A builder of lathes and machining centres needs a DC servo motor, supplied with its timing pulley, for horizontal feed axes. It must turn the leadscrew through a toothed belt, reverse sharply all day without lost motion, and report speed and position. No holding brake is wanted.

The drive and control are already chosen. The machine's two cables end in MIL-DTL-5015 plugs with inserts 28-20 and 20-29; contact assignment is free. The mounting plate has a 114.3 H7 register and four M12 threads on a 200 mm circle, at 45 degrees. The belt is ISO 5294 section H, 25.4 mm wide. It needs 26 teeth, with its middle 64 mm ahead of the mounting face. The leadscrew's pulley has flanges and guides the belt.

Coolant splashes the motor. Wearing parts must be replaced with the motor on the machine, where 100 mm of working space opens beyond the room given in the table.

| Need | Target or limit |
|---|---|
| Lasting torque at stall | 12 N m |
| Torque for an instant, from standstill | at least 80 N m |
| Top speed, and output there | 1,500 rpm, 1,100 W |
| Supply | 180 V DC, 12 A lasting, 120 A for an instant |
| Belt pull on the pulley | 2,000 N |
| Speed signal | 6 V per 1,000 rpm |
| Position signal | 2,500 pulses a turn and an index |
| Room behind / ahead of the mounting face | 400 / 115 mm |
| Room above the axis / to each side and below | 200 / 115 mm |
| Mass with pulley | 35 kg at most |
| Air | 0 to 40 °C |
| Volume | 1,500 a year |
| Factory cost | 900 dollars |

## Design

**What the belt and the supply ask**

The belt pulls 2,000 N at 64 mm ahead of the mounting face. With bearing centres 18.5 and 229.5 mm behind that face, the front bearing carries 2,000 × 293.5 / 211 = 2,780 N and the rear one 780 N.

The supply fixes the winding. At 1,500 rpm the back voltage must stay well under 180 V, yet 12 A must give about 12 N m. Both point to a torque constant near 1 N m per ampere.

**Eight ferrite poles round a 115.5 mm core**

Torque goes with core diameter squared times length. A core 90 mm across would need 158 mm of length instead of 96, and the motor would reach 416 mm behind the face. A 140 mm core would push the sides out to 114 mm and use up the room there. I take 115.5 by 96.

Neodymium magnets would shorten the motor, but the cost aim decides for ferrite: eight arcs, 19.5 mm thick and 104 long, 3.4 kg in all.

I estimate 1.3 mWb a pole. Half of that flows through the yoke's 8 mm wall: 0.65 mWb / (8 × 104 mm²) = 0.78 T. Four poles would double this to 1.6 T before leakage, which saturates mild steel. A 16 mm wall would cure that but adds 4.9 kg, which takes a motor of nearly 31 kg past the 35 kg limit. The yoke is turned from S235 tube, 172 outside and 156 inside.

**Winding**

The core has 33 slots, skewed by one slot pitch against cogging. It holds 99 coils of six turns, wave wound in two paths, so 1,188 conductors. The constant is 8 × 1,188 × 0.0013 / (2π × 2) = 0.98 N m per ampere, or 103 V per 1,000 rpm.

Each slot takes 36 wires of 1.12 mm, 35.5 mm² of copper in 74 mm² inside the liner. That is a fill of 0.48, which can be wound. At 12 A each wire carries 6 A, or 6.1 A/mm².

At 192 sheets a motor, 288,000 a year, the laminations earn a progressive die. They are pressed onto the shaft between two turned steel rings.

**Eight brushes, changed from outside**

A wave winding runs on two brushes. At 120 A each would then carry 150 A/cm² through its 6.3 by 12.5 mm face. Eight brushes bring this to 38 A/cm², and 3 A each in lasting duty.

They stand radially, 45 degrees apart, in brass sleeves moulded into phenolic holders. The spring presses with 0.1 N/mm × 27 mm = 2.7 N on a new brush, and with 1.7 N after 10 mm of wear. A slotted phenolic cap clamps the contact disc. Disc, spring and brush come out together on the braid.

**Housings**

The front shield is sand-cast iron, because it holds the loaded bearing. An aluminium bore of 72 mm, 70 K warmer, would open 0.06 mm more than the bearing ring. The bearing retainer is screwed from inside. Its arms put the screws 66 mm from the axis, outside the core's 57.75, so they can be driven with the armature in place.

The brush housing is A356 for low mass. At 1,500 a year a gravity die pays and a pressure die does not. The process asks for draft and for a feed path to the thick brush pads, so half-round ribs inside the barrel run from six of the pads to the rear wall. The terminal box and encoder mount are cast the same way. The rear cover is spun from 2 mm sheet, which needs only a former.

Four M6 × 235 tie bolts clamp shield, yoke and brush housing. They pass between the magnets with 2 mm to spare on each side. Their holes in the brush housing are slots, so it can turn 3 degrees each way to set the brushes to neutral.

**Shaft, bearings and a pulley without a key**

The shaft is C45, 35 mm at the nose. Its weakest loaded section is the 33 mm circlip groove: 2,000 N × 74 mm / 3,530 mm³ = 42 MPa before the notch effect. A notch factor of about 3 makes that 126 MPa, against roughly 250 that C45 stands in rotating bending. A 25 mm shaft with a 23.9 groove would see 110 MPa, too much for a notch that bends every turn.

The front 6207 is locked. The rear 6205 floats against a wave washer, so the shaft can grow. If the 2,000 N never let up, the 6207 (25.5 kN) would last about 770 million turns, or 8,600 hours at 1,500 rpm; real duty is far lighter. I estimate journals above 100 °C at full load, hence C3 clearance, hot-running grease and FKM lips.

A key would work loose under constant reversal. Two pairs of taper rings, pressed by a clamp plate with four M8 screws, lock the pulley without backlash. I estimate 300 N m of grip at 20 N m a screw, against a 98 N m peak. The pulley, 103.7 mm across, passes the plate's 114.3 register, so the motor comes out with its pulley on.

**Speed and position at the rear**

A bought hollow-shaft tachometer sits on the shaft. The encoder has its own two bearings behind a beam coupling. A disc fixed to the motor shaft would move: 260 mm of shaft, 60 K warmer than the frame, grows 0.18 mm, and the sensor gap is only 0.75. A 625-line disc, interpolated four times, gives 2,500 pulses.

**Leads and coolant**

Each brush has its own 2.5 mm² lead and its own pin in the power receptacle. Clips hold the leads clear of the commutator, and grommets take them up into the terminal box. Slack there lets the connector plate come off. Frame, box and plate are earthed.

A lip seal guards the shaft. Its seat opens to the front, so that the seal comes out once the pulley is off; from a seat open to the rear it would come out only with the motor taken off and opened. O-rings close the yoke joints, the rear cover and the brush caps. Flat nitrile gaskets close the box, its lid, the connector plate and the receptacles.

**Order of assembly**

1. Press the core and commutator onto the shaft, wind, varnish and balance, then slip on the retainer and fit the bearings.
2. Press the seal into the shield from the front, enter the armature and screw down the retainer.
3. Lead the magnetised yoke over the armature on a guide sleeve.
4. Add the brush housing and slack tie bolts. Fit the brushes, set neutral by equal speed both ways, and tighten.
5. Fit tachometer, coupling, encoder and cover, then the box and its leads, and last the pulley.

**Check against the brief**

The fan that I name under stall torque is not in the model that follows. That need, and the bearings under wearing parts, must be settled before it is released.

- Stall torque 12 N m: missed. 12 A gives 0.98 × 12 = 11.8 N m cold, less friction, and only 10.4 with the magnets at 80 °C, where ferrite has lost 12 % of its flux. Winding temperature is to be tested. For 12 N m warm the constant must be 1 / 0.88 = 1.14 cold, and its 179 V at 1,500 rpm leaves too little for the drops. The buyer must say whether 10 N m will do, or the drive can give 14.5 A lasting and a splash-proof fan may cool the yoke; without the fan, nearly half as much heat again in the winding would take the magnets well past 80 °C.
- 80 N m for an instant: to be tested. The teeth saturate; I estimate 98 N m cold and 88 with magnets at 80 °C, at 120 A. That current drops about 96 V in the winding, so full peak torque fades above roughly 800 rpm.
- 1,500 rpm: not yet shown on voltage. 155 V plus about 12 V of drops at 12 A leaves 13 V, which 8 % more flux than I estimate would use up. The constant must be measured before release; if it is too high, a wider air gap brings it down. 1,100 W there needs 7 N m, or 7.1 A cold and 8.1 A warm; temperature is to be tested.
- Reversal without lost motion: met at the pulley by estimate, with 300 N m of grip against 98; the belt's own play is to be tested.
- Belt pull: met by shaft and bearings, on the sums above. The fit of the rear bearing stays open: 70 K warmer, its aluminium bore opens 0.04 mm more than the ring, which may creep under 780 N. It must be run hot before release, and if the ring creeps, the bore needs a steel liner.
- Signals: the tachometer is rated 6 V per 1,000 rpm and the encoder gives 2,500 pulses with index. Both met.
- Fit to plate, belt and cables: met. The pilot is 114.3 h7, with four 13.5 mm holes on a 200 mm circle at 45 degrees. The pulley has 26 H teeth, 34 mm wide, with their middle 81 − 17 = 64 mm ahead. The receptacles have inserts 28-20 and 20-29.
- Room: met. 354 behind, 100.5 ahead, 177.5 above, 102 to the sides and below, screw heads included.
- Mass: met by estimate, at nearly 31 kg as the sum of the pieces, against a first allowance of 28 kg.
- Wearing parts in place: missed for the bearings, which need the motor taken off and opened; met for the shaft seal and six brushes. To clear the shaft, the pulley's front moves from 81 to 139 mm ahead of the mounting face, where 215 are open for the work; the seal then follows it. The signal receptacle's thread clears a seventh brush's axis by less than 15 mm, hardly more than the cap's radius of 14, so changing that brush with the cable plugged in is to be tested. The power receptacle blocks the eighth: its thread clears that brush's axis by only 3 mm. The connector plate must be unscrewed and lifted aside on its leads first, which is to be tested. The tachometer's own brushes wear too: met, as it comes out to the rear after cover, encoder and mount, and the cover needs 462 of the 500 mm open there. Will the buyer accept that bearings are changed on the bench?
- Coolant and 40 °C air: to be tested. Nothing but screws locates the box lid and connector plate, so their gaskets need care in fitting.
- Cost: not costed, so the 900 dollars are not shown; parts and labour must be priced before release. Ferrite magnets, gravity dies, the spun cover and bought feedback parts serve it.
- Protection: the 100 °C thermostat guards frame and encoder in a long overload. Only the drive's current limit guards the winding in a short one.

design.py (build123d, millimetres) builds the pieces and their assembly, and ends with product, the parts list, where each made piece names the folder of its shop programs. Its other words: bodies: what moves as one, the first standing still; joins: how the copies of a body hold; joints: a tree, each at 0 in the pose drawn; cables: drawn only; order: each copy with the way it comes from, and how far; show: about six seconds of the product at work; stands: false if it is held, hung or bolted down; mounted: what a wall, door or bench holds; part_of: the larger machine; carries: the load of its use; yearly: how many are made in a year; spec: the ratings, loads, sizes and flows of such a product; drives: what moves each axis. Part 1 of 3:

FILE: design.py
"""Brushed permanent-magnet DC servo motor, 12 N m at stall and 1,500 rpm at most, with tachometer, pulse encoder and timing pulley."""
import math

from build123d import *


# The motor's frame: z runs along the shaft from the flange face to the rear, y points up. A name that ends in _AT is a z in it.
# A turned section is a ring of named corners (diameter, z) or (diameter, z, edge): an edge over 0 is a chamfer, under 0 a radius.
SLIP = 0.03  # off the shaft of a spigot or slip fit
SPIGOT_SLIP = 0.08  # the same on the large spigots at both ends of the yoke
PRESS, CORE_PRESS = 0.04, 0.06  # on the shaft of a press fit: ground for the commutator, turned for the core
DRAFT = 1.5  # degrees, gravity die; pads, rails and ribs taper by it
EDGE = 0.4  # the break on cut edges that a hand meets
TAP_DRILL = {3: 2.5, 4: 3.3, 5: 4.2, 6: 5, 8: 6.8}
CLEARANCE = {3: 3.4, 4: 4.5, 5: 5.5, 6: 6.6, 8: 9}
PITCH = {3: 0.5, 4: 0.7, 5: 0.8, 6: 1, 8: 1.25}
CAP_HEAD, SOCKET_DEPTH = {3: (5.5, 2.5), 4: (7, 3), 5: (8.5, 4), 6: (10, 5), 8: (13, 6)}, 0.55  # ISO 4762: head and key; the socket's depth, in thread diameters
DRILL_POINT = 140
GLAND_W, GLAND_DEPTH, CORD = 2.65, 1.6, 2  # O-ring grooves of the yoke joints
GASKET_T, GASKET_SET = 1, 0.85  # as cut and as squeezed

# Front shield: 174 frame, pilot 114.3 h7, four holes 13.5 on a 200 circle
FLANGE, FLANGE_T, FLANGE_R = 174, 19, 15
PILOT_D, PILOT_H = 114.3, 3
MOUNT_CIRCLE, MOUNT_HOLE = 200, 13.5
SHAFT_D, SHAFT_OUT = 35, 79
NOSE_D = SHAFT_D - 0.01  # h6, as the locking rings ask; the pulley has the clearance
TRACK_D = SHAFT_D - 0.1  # the seal's track, within h11: the bearing passes over it without touching
FRONT_BEARING, FRONT_BEARING_AT = (SHAFT_D, 72, 17), 10  # 6207-2RS C3
SEAL, SEAL_AT, SEAL_WALL = (SHAFT_D, 52, 7), -2, 2.5  # ISO 6194 lip seal, changed from the front, and the wall behind it
RETAINER_AT = FRONT_BEARING_AT + FRONT_BEARING[2]
SHIELD_END = RETAINER_AT - 0.2  # the bearing stands proud, so the retainer clamps it
SHIELD_GLAND_AT = 21.5
POCKET_IN, POCKET_OUT, POCKET_FLOOR, SHIELD_RIB = 92, 140, 8, 14
TIE_CIRCLE, TIE_THREAD, TIE_MOUTH, TIE_WASHER = 132, 15, 8, (6.4, 18, 1.6)
TIE_M, TIE_L, TIE_END = 6, 235, 24  # with the head of ISO 4762
NEUTRAL_RANGE = 3  # degrees each way that the brush housing turns on its tie bolts
TIE_SLOT = TIE_CIRCLE * math.tan(math.radians(NEUTRAL_RANGE)) + CLEARANCE[TIE_M]
RETAINER_T, RETAINER_BORE, RETAINER_D, RETAINER_ARM, RETAINER_M, RETAINER_THREAD = 5, 62, 92, 16, 5, 12
DOWEL_D, DOWEL_L, DOWEL_R, DOWEL_ANGLE = 4, 12, 82, 45  # ISO 2338, clocks the yoke
FOUNDRY_STOCK, DIE_STOCK, SAND_DRAFT = 2.5, 1.5, 1

# Yoke and field
YOKE_D, YOKE_L = 172, 137
YOKE_BORE, SPIGOT_D, SPIGOT_L, YOKE_GLAND = 156, 165, 8, 2.5
POLES, MAGNET_BORE, MAGNET_L, MAGNET_ARC, GLUE_LINE = 8, 117, 104, 36, 0.05
POLE_ANGLES = [(k + 0.5) * 360 / POLES for k in range(POLES)]

# Armature
CORE_D, CORE_BORE, SHEET, SHEETS, CORE_AT = 115.5, 40, 0.5, 192, 52
CORE_L = SHEET * SHEETS
SLOTS, SLOT_FOOT, SLOT_SHOULDER, SLOT_NECK = 33, (37.5, 1.8), (55, 3.35), (56.9, 1.5)  # radius and half width
SKEW = 360 / SLOTS  # one slot pitch over the core
END_RING_D, END_RING_T, STOP_RING_BORE = 70, 6, 41  # the front ring passes over the knurl to a seat of its own
LINER_T, LINER_PLAY, LINER_OUT, LINER_TOP = 0.25, 0.04, 3, 56.6  # it laps the wedge: 3 or more of creepage from wire to iron
COIL_TOP, WEDGE_TOP, END_TURN, COIL_NOSE, BAND_T = 54.3, 55.9, 17, 7, 1.5
COMMUTATOR_D, COMMUTATOR_L, COMMUTATOR_BORE, BARS, UNDERCUT, RISER_D, RISER_L = 80, 35, 32, 99, 0.8, 96, 5
V_RING_D, V_RING_OUT = 66, 5  # the mica stands out as far as the V-rings: 6 of creepage from bars to hub
COMMUTATOR_AT = CORE_AT + CORE_L + END_TURN

# Brush housing; its own z starts at the yoke's rear face
HOUSING_AT = FLANGE_T + YOKE_L
HOUSING_D, BARREL_L, PARTING = 176, 80, 44
HOUSING_L, REAR_WALL, CAVITY_D, HUB_D, LIP_BORE = 92, 10, 159, 76, 30
PAD_R, PAD_W, PAD_FROM, PAD_RAMP, BRUSH_Z = 97, 33, 11, 30, 26.5
RAIL_R, RAIL_T = 96, 7
RIB_R, RIB_T, RIB_FROM = 102, 11, 4
LOW_RIB_FROM, LOW_RIB_ANGLES = 7, (225, 315)  # short ribs between the lower pads, as high as these
PEDESTAL_W, ROOT_BLEND = 134, 3
RAIL_ANGLES = [a for a in POLE_ANGLES if abs(a - 90) > 45]  # the two top pads run into the pedestal instead
FEED_CIRCLE, FEED_FROM, FEED_R = 162, 26, (10, 17)  # half-round ribs inside the barrel feed these pads from the rear wall: radii at the pad and at the wall
REAR_BEARING, REAR_BEARING_Z, WAVE_GAP = (25, 52, 15), 66, 2.4  # 6205-2RS C3
REAR_BEARING_AT = HOUSING_AT + REAR_BEARING_Z
REAR_AT = HOUSING_AT + HOUSING_L
COVER_GLAND_W, COVER_GLAND_DEPTH, COVER_CORD, COVER_GLAND_Z = 4, 2.4, 3, 84  # 13 % of squeeze
PRY_W, PRY_DEPTH, PRY_R, PRY_ANGLES = 10, 2.5, 3.5, POLE_ANGLES[::4]  # notches under the cover's rim, between the rails
WAY_D, WAY_L, WAY_AT, REAR_WAY = 12, 25, 219, (-20, 59)  # cable ways
FAR_WAY, SIGNAL_WAY, NEAR_WAY = WAY_XS = (20, REAR_WAY[0], -36)
THERMOSTAT_XY, THERMOSTAT_ARM, THERMOSTAT_H, FRAME_EARTH_XY = (11, 57), 10, 6, (0, 47)
LEAD_CLIP_BORE, LEAD_CLIP_T, LEAD_CLIP_W, LEAD_CLIP_ARM, LEAD_CLIP_CIRCLE, LEAD_CLIP_ANGLES = 6.4, 1, 8, 10.5, 116, (0, 45, 135, 180)

# Brush gear; its own z points outward from the holder's seat
SEAT_R, HOLDER_BORE, HOLDER_L, KEY_L, KEY_W, KEY_R, KEY_T, HOLDER_PLAY = 94, 24, 28, 27, 25.5, 8, 3, 0.15
BRUSH_W, BRUSH_T, BRUSH_L, BRUSH_WAY_R = 12.5, 6.3, 19, 0.3  # IEC 60136
SLEEVE_D, SLEEVE_TIP, DISC_SEAT = 18, COMMUTATOR_D / 2 + 2 - SEAT_R, -9.5
ANCHOR_Z, ANCHOR_W, ANCHOR_D = -22, 2, 16.4
TERMINAL_Z, TERMINAL_W, TERMINAL_D, TERMINAL_T, BARREL = -41, 6, 17, 0.6, (4, 8)  # the terminal's groove, its strip and its crimp barrel
TERMINAL_BORE = TERMINAL_D - 0.5  # free, so that its jaws press on the groove
BARREL_Y = (TERMINAL_BORE + BARREL[0]) / 2 + TERMINAL_T / 2
CAP_M, CAP_PITCH, CAP_THREAD_TO, CAP_GAP = 15, 1, -7, 0.25
CAP_D, CAP_RIM, CAP_H = 28, 2.2, 4.5
CAP_SLOT = (12, 1.6, 1.5)
CAP_RING, CAP_GLAND_DEPTH, CAP_RELIEF_W, CAP_NOSE_D, CAP_CORE_D = (20, CORD), 1.35, 4, 13.4, 8
CAP_GLAND_D, CAP_GLAND_W = 20.4, 2.5  # the ring is stretched 2 % on the groove's inner wall, and stays in the cap
DISC_D, DISC_T, DISC_HOLE, DISC_HOLE_L = 13.5, 1.6, 2, 4
STEM_D, STEM_TOP, STEM_NECK_D, STEM_NECK = 5.2, 11.5, 4.4, (7.5, 10)  # pliers draw a worn brush out by it
SPRING_D, SPRING_WIRE, SPRING_COILS, SPRING_FREE = 7, 0.5, 20, 52.5  # 2.7 N (35 kPa) on a new brush and 1.7 N (22 kPa) after 10 of wear
SPRING_WAY = 7.5  # wider than the brush, so its edges keep the spring straight
BRUSH_TOP = COMMUTATOR_D / 2 + BRUSH_L - SEAT_R
SPRING_L = DISC_SEAT - BRUSH_TOP

# Feedback
TACHO_D, TACHO_L, TACHO_ROTOR_D, TACHO_BORE, TACHO_CIRCLE, TACHO_RECESS = 72, 22, 48, 16, 62, 3.5
TACHO_HUB_D, TACHO_HUB_Z, TACHO_SCREW_Z, SET_SCREW_L = 30, 14, 17, 5
TACHO_SOCKET, TACHO_SOCKET_X = (5.5, 9, 6), -30
TACHO_AT = REAR_AT - TACHO_RECESS
BELL_FOOT_D, BELL_FOOT_T, BELL_D, BELL_BORE, BELL_L, BELL_TOP_T, BELL_CIRCLE, BELL_RECESS = 110, 6, 90, 78, 56, 6, 100, 2
BELL_AT, WINDOW_D, WINDOW_Z = REAR_AT - BELL_RECESS, 22, 36
ENCODER_AT = BELL_AT + BELL_L
ENCODER_D, ENCODER_PILOT, ENCODER_LIP, ENCODER_NECK = 58, 50, 3, 52  # 58 mm servo flange
ENCODER_L, ENCODER_ROOM_D, ENCODER_FLOOR, BOARD_CIRCLE = 19.5, 40, 13.5, 47
ENCODER_BEARING, CLIP_GROOVE, CLIP_T, CLIP_W, CLIP_WAVE_GAP = (6, 19, 6), 5, 0.7, 0.8, 0.8  # 626-2Z; DIN 6799
BEARING_SPACER = (13, 19, 1.5)  # DIN 988, between the outer rings only: the wave washer's force crosses both rows of balls
CLIP_Z = -ENCODER_LIP - CLIP_WAVE_GAP - CLIP_T
CODE_DISC_D, CODE_DISC_BORE, CODE_DISC_T, CODE_DISC_Z, TRACK_R = 20, 5, 1, 16.7, 7.95
BOARD_D, BOARD_T, SOCKET_Y, SOCKET, SENSOR = 56, 1.6, 18, (20, 9, 6.4), (4, 4, 1.05)
BOARD_HOLE, BOARD_PIN, BOARD_PIN_DEPTH, BOARD_PIN_HOLE, BOARD_PIN_SLOT = 3.2, (2, 6), 4, 2.1, 3.1  # two ISO 2338 dowels set the sensor over the track
LID_H, LID_WALL, LID_SKIRT, LID_BOSS_D, LID_NOTCH = 12, 2, 0.3, 6.5, 22
BOARD_ANGLES, CLAMP_ANGLES, CLAMP_CIRCLE = (30, 150, 270), (30, 150, 270), 66
COUPLING_D, COUPLING_L, COUPLING_AT, COUPLING_GRIP, STUB_D, FLAT = 20, 24, 270, 10, 10, 0.5
SET_SCREW_Z = (COUPLING_GRIP / 2, COUPLING_L - COUPLING_GRIP / 2)

# Rear cover
COVER_D, COVER_END, COVER_R = 158, 350, 7
COVER_T, COVER_AT = 2, HOUSING_AT + BARREL_L + 0.5
COVER_L = COVER_END - COVER_AT
COVER_MOUTH, COVER_LEAD_IN = 155.8, 2.5  # 20 degrees, ISO 3601-2
PILLAR_L, PILLAR_AF, BONDED_SEAL = COVER_END - COVER_T - REAR_AT, 10, (4.5, 7, 1)

# Terminal box; its own z points up from its underside and its own y to the rear from its front face
BOX_W, BOX_L, BOX_H, BOX_AT, BOX_Y = 135, 64, 81, 201, 89
BOX_SIDE, BOX_WALL, BOX_R, BOX_ROOM_R = 6, 8, 3, 5
BOX_DRAFT = 1
BOX_FLOOR, BOX_SCREW_X, BOX_SCREW_AT = 6, 51, (218, 229)
EARTH_XY, EARTH_BOSS, LUG_T = (-36, 24), (11, 2), 0.8  # over the gasket, which closes its hole
EARTH_Z = BOX_FLOOR + EARTH_BOSS[1]
LUG_D, LUG_L, LUG_BARREL = {3: 6, 4: 9}, {3: 12, 4: 14}, (5, 7)  # ring terminals
SERRATED = {3: (3.2, 6, 0.4), 4: (4.3, 8, 0.5), 5: (5.3, 10, 0.6)}  # DIN 6798 A: they lock, and bite through paint for the earth
LID_HOLE_X = 46
BOX_LID_T, BOX_LID_LAP = 3, 1  # the lid, and how far it and its gasket lap the rim's edges
LID_GASKET_T, LID_GASKET_SET = 2, 1.65  # as cut and as squeezed; thick, so that it still presses at the box's ends, beyond the screws
PLATE_W, PLATE_H, PLATE_T, PLATE_R, PLATE_SCREW_X, PLATE_EDGE = 134, 67, 3, 4, 54, 5
PLATE_Y = BOX_Y + BOX_H - PLATE_H / 2
PLATE_GASKET_T, PLATE_GASKET_SET = LID_GASKET_T, LID_GASKET_SET  # from the lid gasket's sheet
PLATE_AT = BOX_AT - PLATE_GASKET_SET - PLATE_T
OPENING_W, OPENING_H, OPENING_R = 112, 47, 4
CUTOUT_W, CUTOUT_H, CUTOUT_R, EAR_GAP = 120, 59, 2.5, 96  # the plate gasket's opening, and its width between the ears round the screws
# MIL-DTL-5015 box receptacles: place across the plate, flange, screw square, coupling thread, panel hole, rings of contacts (number, radius, pin)
# The pins have the inserts' number but stand on even rings, and the coupling threads are plain
POWER = dict(x=29, flange=50.8, screws=39.7, thread=44.45, hole=42, rings=((4, 5, 1.6), (10, 13, 2.4)))
SIGNAL = dict(x=-23.5, flange=38.1, screws=29.4, thread=31.75, hole=29.5, rings=((1, 0, 1.6), (5, 4.2, 1.6), (11, 8.8, 1.6)))
RECEPTACLE_T, RECEPTACLE_OUT, RECEPTACLE_IN, CUP_L = 3, 18, 10, 5

# Pulley: 26 teeth for an H belt (12.7 pitch, ISO 5294); its own z starts at its front face
PULLEY_AT, PULLEY_D, PULLEY_W, PULLEY_HUB_D, PULLEY_L = -81, 103.7, 34, 58, 60
TEETH, GROOVE_DEPTH, GROOVE_FOOT, GROOVE_FLANK, GROOVE_R = 26, 3.05, 4.2, 20, 1.6
LOCK_RING, LOCK_SEAT, PULLEY_BORE = (SHAFT_D, 40, 7), 22, NOSE_D + SLIP  # 20 N m on each clamp screw holds 300 N m
CLAMP_D, CLAMP_T, CLAMP_GAP, CLAMP_SCREW_CIRCLE, CLAMP_M, CLAMP_PHASE = 70, 10.5, 1, 54, 8, 30
CLAMP_NOSE, CLAMP_THREAD = LOCK_SEAT - 2 * LOCK_RING[2] + CLAMP_GAP, 16

AXIS_HEIGHT = RIB_R
SWING = 260  # a diameter clear of every casting


def ring_of(circle, angles):
    """Places on a bolt circle."""
    return [(circle / 2 * math.cos(math.radians(a)), circle / 2 * math.sin(math.radians(a))) for a in angles]


def square_of(w, h, x=0, y=0):
    """The four corners of a rectangular hole pattern."""
    return [(x + i * w / 2, y + j * h / 2) for i, j in ((1, 1), (-1, 1), (-1, -1), (1, -1))]


SQUARE, DIAGONAL = (0, 90, 180, 270), (45, 135, 225, 315)
MOUNT_HOLES, TIE_HOLES, ARM_HOLES = ring_of(MOUNT_CIRCLE, DIAGONAL), ring_of(TIE_CIRCLE, DIAGONAL), ring_of(TIE_CIRCLE, SQUARE)
DOWEL_XY = ring_of(2 * DOWEL_R, [DOWEL_ANGLE])[0]
TACHO_HOLES, BELL_HOLES = ring_of(TACHO_CIRCLE, (90, 270)), ring_of(BELL_CIRCLE, DIAGONAL)
CLEAT_HOLES, BOARD_HOLES = ring_of(CLAMP_CIRCLE, CLAMP_ANGLES), ring_of(BOARD_CIRCLE, BOARD_ANGLES)
BOARD_PINS, LEAD_CLIP_HOLES = ring_of(BOARD_CIRCLE, (0, 180)), ring_of(LEAD_CLIP_CIRCLE, LEAD_CLIP_ANGLES)
CLAMP_HOLES = ring_of(CLAMP_SCREW_CIRCLE, [CLAMP_PHASE + a for a in SQUARE])
BOX_HOLES = [(side * BOX_SCREW_X, z - BOX_AT) for z in BOX_SCREW_AT for side in (1, -1)]
BOX_WAYS = [(-x, WAY_AT - BOX_AT) for x in WAY_XS]
LID_HOLES = [(x, y) for y in (BOX_WALL / 2, BOX_L - BOX_WALL / 2) for x in (-LID_HOLE_X, 0, LID_HOLE_X)]
PLATE_HOLES = square_of(2 * PLATE_SCREW_X, PLATE_H - 2 * PLATE_EDGE)
RECEPTACLE_HOLES = [p for r in (POWER, SIGNAL) for p in square_of(r["screws"], r["screws"], r["x"])]
PEDESTAL_Y, PEDESTAL_L = BOX_Y - GASKET_SET, BARREL_L - PARTING
BOX_GASKET = (PEDESTAL_W - 3, HOUSING_AT + BARREL_L - BOX_AT, 2)
BOX_LID = (BOX_W + 2 * BOX_LID_LAP, BOX_L + 2 * BOX_LID_LAP, BOX_R)
LID_GASKET_OPENING = (BOX_W - 2 * (BOX_SIDE + BOX_LID_LAP), BOX_L - 2 * (BOX_WALL + BOX_LID_LAP), BOX_ROOM_R - BOX_LID_LAP)
BOX_LID_HOLES = [(x, y - BOX_L / 2) for x, y in LID_HOLES]

SHIELD = dict(
    mouth=(SEAL[1], -PILOT_H, 0.8), pilot=(PILOT_D - SLIP, -PILOT_H, 0.5), pilot_root=(PILOT_D - SLIP, 0), face=(SWING, 0), back=(SWING, FLANGE_T),
    spigot_root=(YOKE_BORE - SPIGOT_SLIP, FLANGE_T), spigot=(YOKE_BORE - SPIGOT_SLIP, SHIELD_END, 0.5), bore=(FRONT_BEARING[1], SHIELD_END, 0.5),
    bore_foot=(FRONT_BEARING[1], FRONT_BEARING_AT), shoulder=(64, FRONT_BEARING_AT, 0.3), relief=(64, SEAL_AT + SEAL[2] + SEAL_WALL),
    wall=(SHAFT_D + 1, SEAL_AT + SEAL[2] + SEAL_WALL, 0.3), wall_front=(SHAFT_D + 1, SEAL_AT + SEAL[2], 0.3), seal_foot=(SEAL[1], SEAL_AT + SEAL[2]))
YOKE = dict(
    mouth=(YOKE_BORE, 0, 1), front=(YOKE_D, 0, 0.5), rear=(YOKE_D, YOKE_L, 0.5), spigot_root=(SPIGOT_D - SPIGOT_SLIP, YOKE_L),
    spigot=(SPIGOT_D - SPIGOT_SLIP, YOKE_L + SPIGOT_L, 0.8), bore=(YOKE_BORE, YOKE_L + SPIGOT_L, 0.5))
COLLAR_D, SPACER_D, REAR_COLLAR_D, LIP_D = 44, 38, 30, 22  # the shaft's steps
CIRCLIP_GROOVE, CIRCLIP_T, CIRCLIP_W = 33, 1.5, 1.6  # DIN 471
SHAFT_END, TACHO_ROTOR_AT, TACHO_ROTOR_L = COUPLING_AT + COUPLING_GRIP, TACHO_AT + 1.5, 20
SHAFT_FLATS = [(TACHO_BORE, TACHO_ROTOR_AT + TACHO_HUB_Z), (STUB_D, COUPLING_AT)]  # diameter and start of each set screw's flat
SET_SCREWS = [(TACHO_BORE, TACHO_ROTOR_AT + TACHO_SCREW_Z), (STUB_D, COUPLING_AT + SET_SCREW_Z[0]), (ENCODER_BEARING[0], COUPLING_AT + SET_SCREW_Z[1])]
JOURNAL = 0.01  # k5
SHAFT = dict(
    nose_centre=(0, -SHAFT_OUT), nose=(NOSE_D, -SHAFT_OUT, 1), nose_root=(NOSE_D, -PILOT_H), track=(TRACK_D, -PILOT_H), track_root=(TRACK_D, FRONT_BEARING_AT),
    journal=(SHAFT_D + JOURNAL, FRONT_BEARING_AT), journal_root=(SHAFT_D + JOURNAL, RETAINER_AT), collar=(COLLAR_D, RETAINER_AT, 0.5),
    collar_rear=(COLLAR_D, CORE_AT - END_RING_T, 0.3), stop_root=(STOP_RING_BORE + CORE_PRESS, CORE_AT - END_RING_T),
    stop=(STOP_RING_BORE + CORE_PRESS, CORE_AT - 1.2), core_root=(CORE_BORE + CORE_PRESS, CORE_AT - 0.2),
    core=(CORE_BORE + CORE_PRESS, CORE_AT + CORE_L + END_RING_T + 2, 0.6), spacer_root=(SPACER_D, CORE_AT + CORE_L + END_RING_T + 2),
    spacer=(SPACER_D, COMMUTATOR_AT - V_RING_OUT, 0.3), drum_root=(COMMUTATOR_BORE + PRESS, COMMUTATOR_AT - V_RING_OUT),
    drum=(COMMUTATOR_BORE + PRESS, COMMUTATOR_AT + COMMUTATOR_L + V_RING_OUT + 2, 0.5), rear_collar_root=(REAR_COLLAR_D, COMMUTATOR_AT + COMMUTATOR_L + V_RING_OUT + 2),
    rear_collar=(REAR_COLLAR_D, REAR_BEARING_AT, 0.3), rear_journal_root=(REAR_BEARING[0] + JOURNAL, REAR_BEARING_AT),
    rear_journal=(REAR_BEARING[0] + JOURNAL, REAR_BEARING_AT + REAR_BEARING[2] + 1, 0.8), lip_root=(LIP_D, REAR_BEARING_AT + REAR_BEARING[2] + 1),
    lip=(LIP_D, TACHO_ROTOR_AT, 0.3), tacho_root=(TACHO_BORE - SLIP, TACHO_ROTOR_AT), tacho=(TACHO_BORE - SLIP, TACHO_ROTOR_AT + TACHO_ROTOR_L + 1, 0.8),
    stub_root=(STUB_D - SLIP, TACHO_ROTOR_AT + TACHO_ROTOR_L + 1), stub=(STUB_D - SLIP, SHAFT_END, 0.5), stub_centre=(0, SHAFT_END))
STOP_RING, END_RING = (dict(mouth=(d, 0, 0.5), front=(END_RING_D, 0, 0.5), rear=(END_RING_D, END_RING_T, 0.5), bore=(d, END_RING_T, 0.5)) for d in (STOP_RING_BORE, CORE_BORE))
COVER_SEAT_D = COVER_D - 2 * COVER_T - 0.4
PRY_FROM = COVER_SEAT_D / 2 + 0.4
WAVE_Z = REAR_BEARING_Z + REAR_BEARING[2]
HOUSING = dict(
    recess=(SPIGOT_D, 0, 1), edge=(YOKE_D, 0), bevel=(YOKE_D + 6, 3), clear=(SWING, 3), shoulder=(SWING, BARREL_L), seat_root=(COVER_SEAT_D, BARREL_L),
    seat=(COVER_SEAT_D, HOUSING_L, 1), bell=(BELL_FOOT_D, HOUSING_L, 0.5), bell_foot=(BELL_FOOT_D, HOUSING_L - BELL_RECESS),
    tacho=(TACHO_D, HOUSING_L - BELL_RECESS, 0.4), tacho_foot=(TACHO_D, HOUSING_L - TACHO_RECESS), lip=(LIP_BORE, HOUSING_L - TACHO_RECESS, 0.3),
    lip_front=(LIP_BORE, WAVE_Z + WAVE_GAP), bore_foot=(REAR_BEARING[1], WAVE_Z + WAVE_GAP), bore=(REAR_BEARING[1], REAR_BEARING_Z - 1, 1),
    hub=(HUB_D + 4, REAR_BEARING_Z - 1), ledge=(HUB_D + 4, SPIGOT_L + 0.5), recess_foot=(SPIGOT_D, SPIGOT_L + 0.5))
SLEEVE = dict(tip_centre=(0, SLEEVE_TIP), tip=(SLEEVE_D, SLEEVE_TIP, 1), top=(SLEEVE_D, KEY_T), mouth=(CAP_M, KEY_T), thread_end=(CAP_M, CAP_THREAD_TO),
              well=(CAP_M - CAP_PITCH, CAP_THREAD_TO), seat=(CAP_M - CAP_PITCH, DISC_SEAT), seat_centre=(0, DISC_SEAT))
CAP_TIP, CAP_THREAD_END = DISC_SEAT + DISC_T - KEY_T - CAP_GAP, CAP_THREAD_TO + 1 - KEY_T - CAP_GAP
CAP_PLUG = dict(core=(CAP_CORE_D, CAP_TIP), nose=(CAP_NOSE_D, CAP_TIP, 0.3), nose_root=(CAP_NOSE_D, CAP_THREAD_END), thread=(CAP_M, CAP_THREAD_END, 0.6),
                thread_end=(CAP_M, -CAP_RELIEF_W), relief=(CAP_NOSE_D, -CAP_RELIEF_W), neck=(CAP_NOSE_D, 0), centre=(0, 0), core_centre=(0, -0.5), core_end=(CAP_CORE_D - 0.5, -0.5))
DISC = dict(
    floor_centre=(0, DISC_HOLE_L), floor=(DISC_HOLE, DISC_HOLE_L), mouth=(DISC_HOLE, 0), rim=(DISC_D, 0, 0.3), rim_top=(DISC_D, DISC_T, 0.3), root=(STEM_D, DISC_T, 0.3),
    top=(STEM_D, STEM_TOP, 0.3), top_centre=(0, STEM_TOP))
COVER = dict(
    centre=(0, 0), corner=(COVER_D, 0, -COVER_R), rim=(COVER_D, COVER_L), mouth=(COVER_MOUTH, COVER_L), bore=(COVER_D - 2 * COVER_T, COVER_L - COVER_LEAD_IN),
    inside=(COVER_D - 2 * COVER_T, COVER_T, COVER_T - COVER_R), floor=(0, COVER_T))
BELL = dict(
    mouth=(BELL_BORE - 4, 0), foot=(BELL_FOOT_D - SLIP, 0, 0.6), foot_rear=(BELL_FOOT_D - SLIP, BELL_FOOT_T), foot_root=(BELL_D + 1, BELL_FOOT_T),
    wall=(BELL_D + 1, BELL_L), bore=(ENCODER_PILOT, BELL_L, 0.5), bore_front=(ENCODER_PILOT, BELL_L - BELL_TOP_T - 4), inside=(BELL_BORE - 12, BELL_L - BELL_TOP_T - 4))
ENCODER_SHOULDER, ENCODER_SEAT = 2 * ENCODER_BEARING[2] + BEARING_SPACER[2] - ENCODER_LIP, ENCODER_BEARING[1] + SLIP  # room for retaining compound
ENCODER_FRAME = dict(
    bore=(ENCODER_SEAT, -ENCODER_LIP, 0.5), pilot=(ENCODER_PILOT - SLIP, -ENCODER_LIP, 0.5), pilot_root=(ENCODER_PILOT - SLIP, 0), flange=(ENCODER_D, 0, 0.3),
    rim=(ENCODER_D, ENCODER_L, 0.3), room=(ENCODER_ROOM_D, ENCODER_L, 0.3), floor=(ENCODER_ROOM_D, ENCODER_FLOOR), lip=(16, ENCODER_FLOOR, 0.3),
    shoulder=(16, ENCODER_SHOULDER), bore_foot=(ENCODER_SEAT, ENCODER_SHOULDER))
SPINDLE_TIP = COUPLING_AT + COUPLING_L - COUPLING_GRIP - ENCODER_AT
SPINDLE_D = ENCODER_BEARING[0] - JOURNAL
SPINDLE = dict(
    tip_centre=(0, SPINDLE_TIP), tip=(SPINDLE_D, SPINDLE_TIP, 0.4), root=(SPINDLE_D, ENCODER_SHOULDER), collar=(8.5, ENCODER_SHOULDER, 0.2),
    collar_root=(8.5, ENCODER_FLOOR + 1), table=(12, ENCODER_FLOOR + 1, 0.2), table_rear=(12, CODE_DISC_Z, 0.2), peg_root=(CODE_DISC_BORE - 0.05, CODE_DISC_Z),
    peg=(CODE_DISC_BORE - 0.05, CODE_DISC_Z + CODE_DISC_T + 0.4, 0.3), peg_centre=(0, CODE_DISC_Z + CODE_DISC_T + 0.4))
PULLEY = dict(
    mouth=(LOCK_RING[1], 0, 0.5), front=(PULLEY_D, 0, 1), rear=(PULLEY_D, PULLEY_W, 1), hub_root=(PULLEY_HUB_D, PULLEY_W, -1), hub=(PULLEY_HUB_D, PULLEY_L, 0.8),
    bore=(PULLEY_BORE, PULLEY_L, 0.8), step=(PULLEY_BORE, LOCK_SEAT, 0.2), seat=(LOCK_RING[1], LOCK_SEAT))
CLAMP = dict(
    centre=(0, -CLAMP_T), front=(CLAMP_D, -CLAMP_T, 1), rear=(CLAMP_D, 0, 0.5), nose_root=(LOCK_RING[1] - 0.2, 0), nose=(LOCK_RING[1] - 0.2, CLAMP_NOSE, 0.4),
    mouth=(SHAFT_D + 0.4, CLAMP_NOSE, 0.3), floor=(SHAFT_D + 0.4, 0), floor_centre=(0, 0))


# ---------------------------------------------------------------- sketches and features that recur

def broken(before, corner, after):
    """A corner of a section as (radius, z, arc radius) points: itself, or both ends of its chamfer or radius."""
    here = Vector(corner[0] / 2, corner[1])
    if len(corner) < 3:
        return [(here.X, here.Y, 0)]
    back, on = ((Vector(p[0] / 2, p[1]) - here).normalized() for p in (before, after))
    reach = corner[2] if corner[2] > 0 else -corner[2] / math.tan(math.radians(back.get_angle(on)) / 2)
    start, end = here + back * reach, here + on * reach
    return [(start.X, start.Y, 0), (end.X, end.Y, math.copysign(corner[2], back.cross(on).Z) if corner[2] < 0 else 0)]


def section(corners):
    """The half section of a turned piece, in the XZ plane."""
    ring = list(corners.values()) if isinstance(corners, dict) else corners
    points = [p for k, corner in enumerate(ring) for p in broken(ring[k - 1], corner, ring[(k + 1) % len(ring)])]
    with BuildSketch(Plane.XZ) as sketch:
        with BuildLine():
            for (r0, z0, _), (r1, z1, arc) in zip(points, points[1:] + points[:1]):
                if arc:
                    RadiusArc((r0, z0), (r1, z1), arc)
                else:
                    Line((r0, z0), (r1, z1))
        make_face()
    return sketch.sketch


def band(inside, outside, z0, z1):
    """The section of a plain ring or groove."""
    return section([(inside, z0), (outside, z0), (outside, z1), (inside, z1)])


def drilled(m, thread):
    """How deep the tap drill's full diameter goes for a thread of that length."""
    return thread + 2 * PITCH[m]


def blind(d, depth, thread=0):
    """The tool that leaves a blind hole from z = 0 downward, with the drill's point; with a thread, d is its size."""
    core, bottom = (TAP_DRILL[d], drilled(d, thread)) if thread else (d, depth)
    point = core / 2 / math.tan(math.radians(DRILL_POINT / 2))
    return Solid.revolve(section([(0, 0), (d, 0), *([(d, -thread), (core, -thread)] if thread else []), (core, -bottom), (0, -bottom - point)]).face(), 360, Axis.Z)


def tapped(m, thread):
    return blind(m, 0, thread)


def radial(angle, r, z):
    """A frame on a radius of the motor: its z points outward, its x to the rear."""
    return Rot(0, 0, angle) * Location(Plane((r, 0, z), x_dir=(0, 0, 1), z_dir=(1, 0, 0)))


def upright(y, z):
    """A frame on top of the motor: its z points up, its y to the rear."""
    return Location(Plane((0, y, z), x_dir=(-1, 0, 0), z_dir=(0, 1, 0)))


def mirrored(half):
    """A closed outline from its upper half."""
    return [*half, *((x, -y) for x, y in reversed(half))]


def slot_side(r, inset=0.0):
    """The point of a slot's flank or shoulder at radius r."""
    (r0, w0), (r1, w1) = (SLOT_FOOT, SLOT_SHOULDER) if r <= SLOT_SHOULDER[0] else (SLOT_SHOULDER, SLOT_NECK)
    slope = (w1 - w0) / (r1 - r0)
    return r, w0 + slope * (r - r0) - inset * math.hypot(1, slope)


def twisted(outline, z0, z1, angle=None, start=None):
    """An outline carried from z0 to z1 along the core's skew, or turned by angle from start."""
    start = SKEW * z0 / CORE_L if start is None else start
    angle = SKEW * (z1 - z0) / CORE_L if angle is None else angle
    face = Face(Wire.make_polygon([Vector(x, y, z0).rotate(Axis.Z, start) for x, y in outline]))
    return Solid.extrude_linear_with_rotation(face, (0, 0, z0), (0, 0, z1 - z0), angle)


SLOT_OUTLINE = mirrored([SLOT_FOOT, SLOT_SHOULDER, SLOT_NECK, (CORE_D / 2 + 1, SLOT_NECK[1])])
CUTOUT_EAR = [(CUTOUT_W / 2, OPENING_H / 2), (EAR_GAP / 2, OPENING_H / 2), (EAR_GAP / 2, CUTOUT_H / 2)]
CUTOUT_OUTLINE = mirrored([*CUTOUT_EAR, *((-x, y) for x, y in reversed(CUTOUT_EAR))])


# ---------------------------------------------------------------- stator

def shield_casting():
    """The front shield as it leaves the sand, with its machining stock."""
    top = SHIELD_END + FOUNDRY_STOCK
    with BuildPart() as casting:
        with BuildSketch(Plane.XY.offset(-FOUNDRY_STOCK)):
            RectangleRounded(FLANGE, FLANGE, FLANGE_R)
        extrude(amount=FLANGE_T + 2 * FOUNDRY_STOCK, taper=SAND_DRAFT)
        pilot, spigot = PILOT_D + 2 * FOUNDRY_STOCK, YOKE_BORE + 2 * FOUNDRY_STOCK
        revolve(section([(0, -PILOT_H - FOUNDRY_STOCK), (pilot - 0.3, -PILOT_H - FOUNDRY_STOCK), (pilot, -FOUNDRY_STOCK, -2), (spigot + 6, -FOUNDRY_STOCK),
                         (spigot + 6, FLANGE_T + FOUNDRY_STOCK), (spigot, FLANGE_T + FOUNDRY_STOCK, -2), (spigot - 0.4, top), (0, top)]))
        core, neck = FRONT_BEARING[1] - 2 * FOUNDRY_STOCK, SHAFT_D + 1 - 2 * FOUNDRY_STOCK
        step, floor = FRONT_BEARING_AT + FOUNDRY_STOCK, SEAL_AT + FOUNDRY_STOCK
        revolve(section([(0, floor), (neck - 0.7, floor, -3), (neck, step, -3), (core - 1.2, step, -3), (core, top), (0, top)]), mode=Mode.SUBTRACT)
        with BuildPart(mode=Mode.PRIVATE) as pocket:
            with BuildSketch(Plane.XY.offset(POCKET_FLOOR)) as floor_plan:
                Polygon((0, 0), (SWING, 0), (SWING, SWING), align=None)
                Circle(POCKET_OUT / 2, mode=Mode.INTERSECT)
                Circle(POCKET_IN / 2, mode=Mode.SUBTRACT)
                for angle in (0, 45):
                    Rectangle(SWING, SHIELD_RIB + 1, rotation=angle, mode=Mode.SUBTRACT)
                fillet(floor_plan.vertices(), 5)
            extrude(amount=top - POCKET_FLOOR)
            draft(pocket.faces().filter_by(Plane.XY, reverse=True), Plane.XY.offset(POCKET_FLOOR), -2)
            fillet(pocket.edges().group_by(Axis.Z)[0], 3)
        with PolarLocations(0, 8):
            add(pocket.part, mode=Mode.SUBTRACT)
    return casting.part


def make_front_shield():
    with BuildPart() as shield:
        add(shield_casting())
        revolve(section(SHIELD), mode=Mode.INTERSECT)
        revolve(band(YOKE_BORE - 2 * GLAND_DEPTH, YOKE_BORE + 1, SHIELD_GLAND_AT, SHIELD_GLAND_AT + GLAND_W), mode=Mode.SUBTRACT)
        with Locations(*MOUNT_HOLES):
            Hole(MOUNT_HOLE / 2)
        flange_faces = [max(shield.faces().filter_by(Plane.XY).filter_by_position(Axis.Z, z - 0.1, z + 0.1), key=lambda face: face.area) for z in (0, FLANGE_T)]
        chamfer([edge for face in flange_faces for edge in face.edges() if math.hypot(edge.center().X, edge.center().Y) > YOKE_BORE / 2 + 1], EDGE)
        with Locations(Pos(0, 0, SHIELD_END)):
            with Locations(*TIE_HOLES):
                add(tapped(TIE_M, TIE_THREAD), mode=Mode.SUBTRACT)
                Cone(0, TIE_MOUTH / 2, TIE_MOUTH / 2, align=(Align.CENTER, Align.CENTER, Align.MAX), mode=Mode.SUBTRACT)
            with Locations(*ARM_HOLES):
                add(tapped(RETAINER_M, RETAINER_THREAD), mode=Mode.SUBTRACT)
        with Locations((*DOWEL_XY, FLANGE_T)):
            add(blind(DOWEL_D, DOWEL_L / 2 + 1), mode=Mode.SUBTRACT)
    return shield.part


def make_bearing_retainer():
    with BuildPart() as retainer:
        with BuildSketch() as spider:
            Circle(RETAINER_D / 2)
            for angle in (0, 90):
                SlotCenterToCenter(TIE_CIRCLE, RETAINER_ARM, rotation=angle)
            fillet(spider.vertices().filter_by(lambda v: abs(math.hypot(v.X, v.Y) - RETAINER_D / 2) < 0.01 and min(abs(v.X), abs(v.Y)) > 1), 6)
            Circle(RETAINER_BORE / 2, mode=Mode.SUBTRACT)
            with Locations(*ARM_HOLES):
                Circle(CLEARANCE[RETAINER_M] / 2, mode=Mode.SUBTRACT)
        extrude(amount=RETAINER_T)
    return retainer.part


def make_yoke():
    with BuildPart() as yoke:
        revolve(section(YOKE))
        revolve(band(SPIGOT_D - 2 * GLAND_DEPTH, SPIGOT_D + 1, YOKE_L + YOKE_GLAND, YOKE_L + YOKE_GLAND + GLAND_W), mode=Mode.SUBTRACT)
        with Locations(Pos(*DOWEL_XY, 0) * Rot(180, 0, 0)):
            add(blind(DOWEL_D + 0.1, DOWEL_L / 2 + 1), mode=Mode.SUBTRACT)
    return yoke.part


def make_magnet():
    with BuildPart() as magnet:
        revolve(section([(MAGNET_BORE, 0, 1), (YOKE_BORE - 2 * GLUE_LINE, 0, 1), (YOKE_BORE - 2 * GLUE_LINE, MAGNET_L, 1), (MAGNET_BORE, MAGNET_L, 1)]), revolution_arc=MAGNET_ARC)
    return magnet.part


# ---------------------------------------------------------------- armature

def make_shaft():
    with BuildPart() as shaft:
        revolve(section(SHAFT))
        revolve(band(CIRCLIP_GROOVE, SHAFT_D + 1, FRONT_BEARING_AT - CIRCLIP_W, FRONT_BEARING_AT), mode=Mode.SUBTRACT)
        for d, z in SHAFT_FLATS:
            with Locations((d / 2 - FLAT, 0, z)):
                Box(d, d, SHAFT_END - z, align=(Align.MIN, Align.CENTER, Align.MIN), mode=Mode.SUBTRACT)
    return shaft.part


def make_lamination():
    with BuildPart() as lamination:
        with BuildSketch():
            Circle(CORE_D / 2)
            Circle(CORE_BORE / 2, mode=Mode.SUBTRACT)
            with PolarLocations(0, SLOTS):
                Polygon(*reversed(SLOT_OUTLINE), align=None, mode=Mode.SUBTRACT)
        extrude(amount=SHEET)
    return lamination.part


def make_core_stop_ring():
    with BuildPart() as ring:
        revolve(section(STOP_RING))
    return ring.part


def make_core_end_ring():
    with BuildPart() as ring:
        revolve(section(END_RING))
    return ring.part


def make_slot_liner():
    """A U whose edges run on under the slot's shoulders, past the wires and round the wedge."""
    outside, inside = (mirrored([slot_side(r, inset) for r in (LINER_TOP, SLOT_SHOULDER[0], SLOT_FOOT[0] + inset)]) for inset in (LINER_PLAY, LINER_PLAY + LINER_T))
    with BuildPart() as liner:
        add(twisted([*outside, *reversed(inside)], -LINER_OUT, CORE_L + LINER_OUT))
    return liner.part


def make_slot_wedge():
    with BuildPart() as wedge:
        add(twisted(mirrored([slot_side(r, LINER_T + 0.06) for r in (COIL_TOP + 0.02, SLOT_SHOULDER[0], WEDGE_TOP)]), 0, CORE_L))
    return wedge.part


def make_winding():
    """99 coils of 6 turns, wave wound: a bundle in each slot, two layers that cross at each end, and the noses of the coils."""
    # Single wires, the strip between the layers and the runs to the risers are not drawn
    foot, inset, straight = SLOT_FOOT[0] + LINER_T + 0.06, LINER_T + 0.06, LINER_OUT + 0.5
    middle, slant = (foot + COIL_TOP) / 2, END_TURN - COIL_NOSE - straight
    layers = {1: mirrored([slot_side(middle + 0.4, 0.5), slot_side(COIL_TOP - 0.5, 0.5)]), -1: mirrored([slot_side(foot + 0.4, 0.5), slot_side(middle - 0.4, 0.5)])}
    with BuildPart(mode=Mode.PRIVATE) as coil_side:
        add(twisted(mirrored([slot_side(foot, inset), slot_side(COIL_TOP, inset)]), -straight, CORE_L + straight))
        for way, layer in layers.items():
            add(twisted(layer, CORE_L + straight, CORE_L + straight + slant, way * SKEW))
            add(twisted(layer, -straight - slant, -straight, -way * SKEW, way * SKEW - SKEW * straight / CORE_L))
    with BuildPart() as winding:
        for z in (-END_TURN, CORE_L + END_TURN - COIL_NOSE):
            outer = (-2, 0.2) if z < 0 else (0.2, -2)
            revolve(section([(2 * foot - 2, z, outer[0]), (2 * COIL_TOP, z, 0.2), (2 * COIL_TOP, z + COIL_NOSE, 0.2), (2 * foot - 2, z + COIL_NOSE, outer[1])]))
        with PolarLocations(0, SLOTS):
            add(coil_side.part)
    return winding.part


def make_band():
    with BuildPart() as tape:
        revolve(band(2 * COIL_TOP, 2 * (COIL_TOP + BAND_T), 0, COIL_NOSE))
    return tape.part


def dovetail(inset):
    """The line on which the V-rings grip the bars, or one that lies a mica's thickness within it."""
    half = [(V_RING_D - 2 * inset, 0), (64 - 1.4 * inset, 8 - 2.1 * inset), (52 - 2 * inset, 2 - 2.4 * inset)]
    return [*half, *((d, COMMUTATOR_L - z) for d, z in reversed(half))]


def make_commutator_bars():
    # The bars are separate, with mica between them; here they are one ring with its undercuts
    with BuildPart() as bars:
        revolve(section([*dovetail(0), (COMMUTATOR_D, COMMUTATOR_L, 0.5), (COMMUTATOR_D, RISER_L), (RISER_D, RISER_L), (RISER_D, 0)]))
        with PolarLocations(COMMUTATOR_D / 2 - UNDERCUT, BARS):
            Box(RISER_D - COMMUTATOR_D, UNDERCUT, COMMUTATOR_L, align=(Align.MIN, Align.CENTER, Align.MIN), mode=Mode.SUBTRACT)
    return bars.part


def make_commutator_mica():
    with BuildPart() as mica:
        outside, inside = ([(line[0][0], -V_RING_OUT), *line, (line[0][0], COMMUTATOR_L + V_RING_OUT)] for line in (dovetail(0), dovetail(1)))
        revolve(section([*outside, *reversed(inside)]))
    return mica.part


def make_commutator_hub():
    grip, end = dovetail(1), COMMUTATOR_L + V_RING_OUT
    with BuildPart() as hub:
        revolve(section([(COMMUTATOR_BORE, -V_RING_OUT, 0.8), (grip[0][0], -V_RING_OUT), *grip, (grip[0][0], end), (COMMUTATOR_BORE, end, 0.8)]))
    return hub.part


# ---------------------------------------------------------------- brush housing and brush gear

def lug(reach, width, corner, end, offsets=(0,)):
    """Pads, rails or ribs out to a radius: blended into the barrel, and tapered from the die's parting to their end."""
    barrel, root = HOUSING_D / 2 - 0.2, HOUSING_D / 2 - 12
    with BuildPart(mode=Mode.PRIVATE) as body:
        with BuildSketch(Plane.XY.offset(PARTING)) as plan:
            Circle(barrel)
            with Locations(*[(root, y) for y in offsets]):
                RectangleRounded(reach - root, width, corner, align=(Align.MIN, Align.CENTER))
            fillet(plan.vertices().filter_by(lambda v: abs(math.hypot(v.X, v.Y) - barrel) < 0.01 and abs(v.Y) > 1), ROOT_BLEND)
            with Locations((root + 2, 0)):
                Rectangle(reach, 2 * max(offsets) + width + 6 * ROOT_BLEND, align=(Align.MIN, Align.CENTER), mode=Mode.INTERSECT)
        extrude(amount=end - PARTING)
        draft(body.faces().filter_by(Plane.XY, reverse=True), Plane.XY.offset(PARTING), math.copysign(DRAFT, end - PARTING))
    return body.part


def rib(reach, end):
    """A rib from the die's parting to its rounded end."""
    with BuildPart(mode=Mode.PRIVATE) as body:
        add(lug(reach, RIB_T, 3, end))
        fillet(body.edges().group_by(Axis.Z)[0 if end < PARTING else -1].filter_by(lambda edge: edge.center().X > HOUSING_D / 2), 1.5)
    return body.part

def housing_core():
    """The room inside the brush housing. Its feed ribs thicken toward the rear wall, where the risers stand, so the pads freeze first."""
    wall, hub = HOUSING_L - REAR_WALL, REAR_BEARING_Z - 1 - DIE_STOCK
    bore, floor = REAR_BEARING[1] - 2 * DIE_STOCK, WAVE_Z + WAVE_GAP - DIE_STOCK
    with BuildPart(mode=Mode.PRIVATE) as feed_rib:
        revolve(section([(0, FEED_FROM), (2 * FEED_R[0], PARTING, -10), (2 * FEED_R[1], wall), (0, wall)]))
    with BuildPart(mode=Mode.PRIVATE) as core:
        revolve(section([(0, -DIE_STOCK), (CAVITY_D, -DIE_STOCK), (CAVITY_D - 3.7, wall - 14, -6), (CAVITY_D - 16, wall, -2), (HUB_D + 1, wall, -3), (HUB_D, hub),
                         (bore, hub), (bore - 1, floor, -2), (0, floor)]))
        with Locations(*[Rot(0, 0, a) * Pos(FEED_CIRCLE / 2, 0) for a in RAIL_ANGLES]):
            add(feed_rib.part, mode=Mode.SUBTRACT)
        fillet(core.edges(Select.NEW), 1.5)
    return core.part


def housing_casting():
    """The brush housing as it leaves the die, with its machining stock. Pads and short ribs taper to the front, rails and pedestal to the rear, the long ribs both ways."""
    slope, seat, end = math.tan(math.radians(DRAFT)), COVER_SEAT_D + 2 * DIE_STOCK, HOUSING_L + DIE_STOCK
    rail_y = (PAD_W - RAIL_T - 0.4) / 2
    with BuildPart(mode=Mode.PRIVATE) as pad:
        add(lug(PAD_R, PAD_W, 2.5, RIB_FROM))
        split(bisect_by=Plane((PAD_R - 1, 0, PAD_FROM), z_dir=(-math.sin(math.radians(PAD_RAMP)), 0, math.cos(math.radians(PAD_RAMP)))))
    rails = lug(RAIL_R, RAIL_T, 2.5, BARREL_L - 0.5, (rail_y, -rail_y))
    rib_head, rib_tail, low_rib = rib(RIB_R, RIB_FROM), rib(RIB_R, BARREL_L - 2), rib(PAD_R, LOW_RIB_FROM)
    with BuildPart() as casting:
        revolve(section([(0, -DIE_STOCK), (HOUSING_D - 1.6, -DIE_STOCK), (HOUSING_D, PARTING), (HOUSING_D - 1.3, BARREL_L, -1), (seat + 0.7, BARREL_L, -ROOT_BLEND), (seat, end), (0, end)]))
        with PolarLocations(0, POLES, POLE_ANGLES[0]):
            add(pad.part)
        with Locations(*[Rot(0, 0, a) for a in RAIL_ANGLES]):
            add(rails)
        with PolarLocations(0, 4):
            add(rib_head)
        with Locations(*[Rot(0, 0, a) for a in SQUARE if a != 90]):
            add(rib_tail)
        with Locations(*[Rot(0, 0, a) for a in LOW_RIB_ANGLES]):
            add(low_rib)
        with BuildSketch(Plane.XY.offset(PARTING)):
            with Locations((0, PEDESTAL_Y + DIE_STOCK + PEDESTAL_L * slope)):
                RectangleRounded(PEDESTAL_W, PEDESTAL_Y / 2, 2, align=(Align.CENTER, Align.MAX))
        extrude(amount=PEDESTAL_L, taper=DRAFT)
        add(housing_core(), mode=Mode.SUBTRACT)
    return casting.part


def make_brush_housing():
    with BuildPart() as seat:
        with BuildSketch():
            RectangleRounded(KEY_L, KEY_W, KEY_R)
        extrude(amount=2 * KEY_T)
        Cylinder(HOLDER_BORE / 2, HOLDER_L, align=(Align.CENTER, Align.CENTER, Align.MAX))
    with BuildPart() as housing:
        add(housing_casting())
        revolve(section(HOUSING), mode=Mode.INTERSECT)
        revolve(band(COVER_SEAT_D - 2 * COVER_GLAND_DEPTH, COVER_D, COVER_GLAND_Z, COVER_GLAND_Z + COVER_GLAND_W), mode=Mode.SUBTRACT)
        with Locations(*[radial(a, SEAT_R, BRUSH_Z) for a in POLE_ANGLES]):
            add(seat.part, mode=Mode.SUBTRACT)
        with Locations(upright(PEDESTAL_Y, PARTING)):
            Box(SWING, SWING, 10, align=(Align.CENTER, Align.MIN, Align.MIN), mode=Mode.SUBTRACT)
        pads = [max(housing.faces().filter_by(lambda face: face.normal_at().get_angle(way) < 2 * DRAFT and face.center().dot(way) > SEAT_R), key=lambda face: face.area)
                for way in (Vector(1, 0).rotate(Axis.Z, a) for a in POLE_ANGLES)]
        chamfer([edge for pad in pads for edge in pad.inner_wires()[0].edges()], EDGE)
        pedestal = housing.faces().filter_by(Plane.XZ).sort_by(SortBy.AREA)[-1]
        chamfer(pedestal.edges().filter_by(lambda edge: edge.center().Z > PARTING + 1 or abs(edge.center().X) > BOX_SCREW_X), EDGE)
        with Locations(upright(PEDESTAL_Y, BOX_AT - HOUSING_AT)):
            with Locations(*BOX_HOLES):
                add(tapped(5, 11), mode=Mode.SUBTRACT)
            with Locations(*BOX_WAYS):
                Cylinder(WAY_D / 2, WAY_L, align=(Align.CENTER, Align.CENTER, Align.MAX), mode=Mode.SUBTRACT)
        with BuildSketch(Plane.XY.offset(HOUSING_L)):
            with PolarLocations(TIE_CIRCLE / 2, len(DIAGONAL), DIAGONAL[0]):
                SlotOverall(TIE_SLOT, CLEARANCE[TIE_M], rotation=90)
        extrude(amount=-REAR_WALL - 4, mode=Mode.SUBTRACT)
        with BuildSketch(Plane.XY.offset(BARREL_L)):
            with PolarLocations(PRY_FROM, len(PRY_ANGLES), PRY_ANGLES[0]):
                RectangleRounded(2 * PRY_W, PRY_W, PRY_R, align=(Align.MIN, Align.CENTER))
        extrude(amount=-PRY_DEPTH, mode=Mode.SUBTRACT)
        for places, d in ((ARM_HOLES, 5), ([*BELL_HOLES, FRAME_EARTH_XY], 4), ([THERMOSTAT_XY, *LEAD_CLIP_HOLES], 3), ([REAR_WAY], WAY_D)):
            with Locations(*[(x, y, HOUSING_L) for x, y in places]):
                Cylinder(d / 2, REAR_WALL + 4, align=(Align.CENTER, Align.CENTER, Align.MAX), mode=Mode.SUBTRACT)
        with Locations(*[(x, y, HOUSING_L - TACHO_RECESS) for x, y in TACHO_HOLES]):
            add(tapped(3, 10), mode=Mode.SUBTRACT)
    return housing.part


def make_brush_sleeve():
    with BuildPart() as sleeve:
        revolve(section(SLEEVE))
        for d, z, w in ((ANCHOR_D, ANCHOR_Z, ANCHOR_W), (TERMINAL_D, TERMINAL_Z, TERMINAL_W)):
            revolve(band(d, SLEEVE_D + 1, z, z + w), mode=Mode.SUBTRACT)
        with BuildSketch(Plane.XY.offset(DISC_SEAT)):
            RectangleRounded(BRUSH_W, BRUSH_T, BRUSH_WAY_R)
            Circle(SPRING_WAY / 2)
        extrude(amount=SLEEVE_TIP - DISC_SEAT, mode=Mode.SUBTRACT)
    return sleeve.part


def make_brush_holder():
    """Its key lies along the brush's way, and sets that to the commutator's axis within a degree."""
    with BuildPart() as holder:
        with BuildSketch():
            RectangleRounded(KEY_L - HOLDER_PLAY, KEY_W - HOLDER_PLAY, KEY_R)
        extrude(amount=KEY_T, taper=1)
        revolve(section([(0, 0), (HOLDER_BORE - HOLDER_PLAY, 0), (HOLDER_BORE - 0.65, -HOLDER_L, 0.6), (0, -HOLDER_L)]))
        Cylinder(SLEEVE_D / 2, 3 * HOLDER_L, mode=Mode.SUBTRACT)
        revolve(band(ANCHOR_D, SLEEVE_D + 1, ANCHOR_Z, ANCHOR_Z + ANCHOR_W))
    return holder.part


def make_brush_terminal():
    """A spring clip that snaps into the sleeve's groove, with the barrel in which its lead is crimped. It is drawn free, closer than it sits."""
    with BuildPart() as terminal:
        with BuildSketch():
            Circle(TERMINAL_BORE / 2 + TERMINAL_T)
            Circle(TERMINAL_BORE / 2, mode=Mode.SUBTRACT)
            Polygon((0, 0), *ring_of(3 * TERMINAL_BORE, (-60, 60)), align=None, mode=Mode.SUBTRACT)
        extrude(amount=TERMINAL_W / 2 - 0.1, both=True)
        with BuildSketch(Plane.YZ):
            with Locations((BARREL_Y, 0)):
                Circle(BARREL[0] / 2)
        extrude(amount=BARREL[1])
    return terminal.part


def make_lead_clip():
    """A P-clip as screwed down; its own z starts at the wall and its own origin on the screw."""
    outside = LEAD_CLIP_BORE / 2 + LEAD_CLIP_T
    with BuildPart() as clip:
        with BuildSketch(Plane.XZ):
            with Locations((-LEAD_CLIP_ARM, 0)):
                Rectangle(LEAD_CLIP_ARM + 3.5, 2 * LEAD_CLIP_T, align=(Align.MIN, Align.MIN))
            with Locations((-LEAD_CLIP_ARM, outside)):
                Circle(outside)
                Circle(LEAD_CLIP_BORE / 2, mode=Mode.SUBTRACT)
        extrude(amount=LEAD_CLIP_W / 2, both=True)
        Hole(CLEARANCE[3] / 2)
    return clip.part


def cap_head():
    """The domed head of a brush cap, with its coin slot and the groove of its O-ring."""
    with BuildPart() as head:
        with BuildSketch(Plane.XZ):
            with BuildLine():
                Polyline((0, CAP_H), (0, 0), (CAP_D / 2, 0), (CAP_D / 2 - 0.1, CAP_RIM))
                TangentArc((0, CAP_H), (CAP_D / 2 - 0.1, CAP_RIM), tangent=(1, 0))
            make_face()
        revolve()
        with BuildSketch(Plane.XY.offset(CAP_H)):
            SlotOverall(*CAP_SLOT[:2])
        extrude(amount=-CAP_SLOT[2], taper=3, mode=Mode.SUBTRACT)
        outer = CAP_GLAND_D + 2 * CAP_GLAND_W
        revolve(section([(CAP_GLAND_D - 0.05, 0), (outer + 0.05, 0), (outer, CAP_GLAND_DEPTH), (CAP_GLAND_D, CAP_GLAND_DEPTH)]), mode=Mode.SUBTRACT)
    return head.part


def make_brush_cap():
    with BuildPart() as cap:
        add(cap_head())
        revolve(section(CAP_PLUG))
    return cap.part


def make_contact_disc():
    """The braid is soldered into its underside; its necked stem stands in the cap's hollow, up to the sleeve's mouth."""
    with BuildPart() as disc:
        revolve(section(DISC))
        revolve(band(STEM_NECK_D, STEM_D + 1, *STEM_NECK), mode=Mode.SUBTRACT)
    return disc.part


def make_brush_spring():
    with BuildPart() as spring:
        revolve(band(SPRING_D - 2 * SPRING_WIRE, SPRING_D, 0, SPRING_L))
    return spring.part


def make_brush():
    with BuildPart() as brush:
        Box(BRUSH_W - 0.12, BRUSH_T - 0.12, BRUSH_L + 1, align=(Align.CENTER, Align.CENTER, Align.MAX))
        chamfer(brush.edges().filter_by(Axis.Z), 0.5)
        Cylinder(SPRING_D / 2 - SPRING_WIRE - 0.2, 2, align=(Align.CENTER, Align.CENTER, Align.MIN))
        with Locations((0, 0, -BRUSH_L - COMMUTATOR_D / 2)):
            Cylinder(COMMUTATOR_D / 2, 2 * BRUSH_W, rotation=(0, 90, 0), mode=Mode.SUBTRACT)
    return brush.part


def make_thermostat():
    with BuildPart() as thermostat:
        with BuildSketch():
            with Locations((0, -THERMOSTAT_ARM / 2)):
                SlotCenterToCenter(THERMOSTAT_ARM, 8, rotation=90)
            Circle(CLEARANCE[3] / 2, mode=Mode.SUBTRACT)
        extrude(amount=1)
        with Locations((0, -THERMOSTAT_ARM)):
            Cylinder(5, THERMOSTAT_H, align=(Align.CENTER, Align.CENTER, Align.MIN))
    return thermostat.part


# ---------------------------------------------------------------- feedback

def make_tachometer_field():
    with BuildPart() as field:
        revolve(section([(TACHO_ROTOR_D + 1, 0), (TACHO_D - SLIP, 0, 0.6), (TACHO_D - SLIP, TACHO_L, 0.6), (TACHO_ROTOR_D + 1, TACHO_L)]))
        with Locations(*TACHO_HOLES):
            Hole(CLEARANCE[3] / 2)
    return field.part


def make_tachometer_socket():
    """Two ways, with its keyed plug pushed home."""
    w, long, h = TACHO_SOCKET
    with BuildPart() as socket:
        Box(w, long, h - 1.5, align=(Align.CENTER, Align.CENTER, Align.MIN))
        Box(w - 1.5, long - 1.5, h, align=(Align.CENTER, Align.CENTER, Align.MIN))
    return socket.part
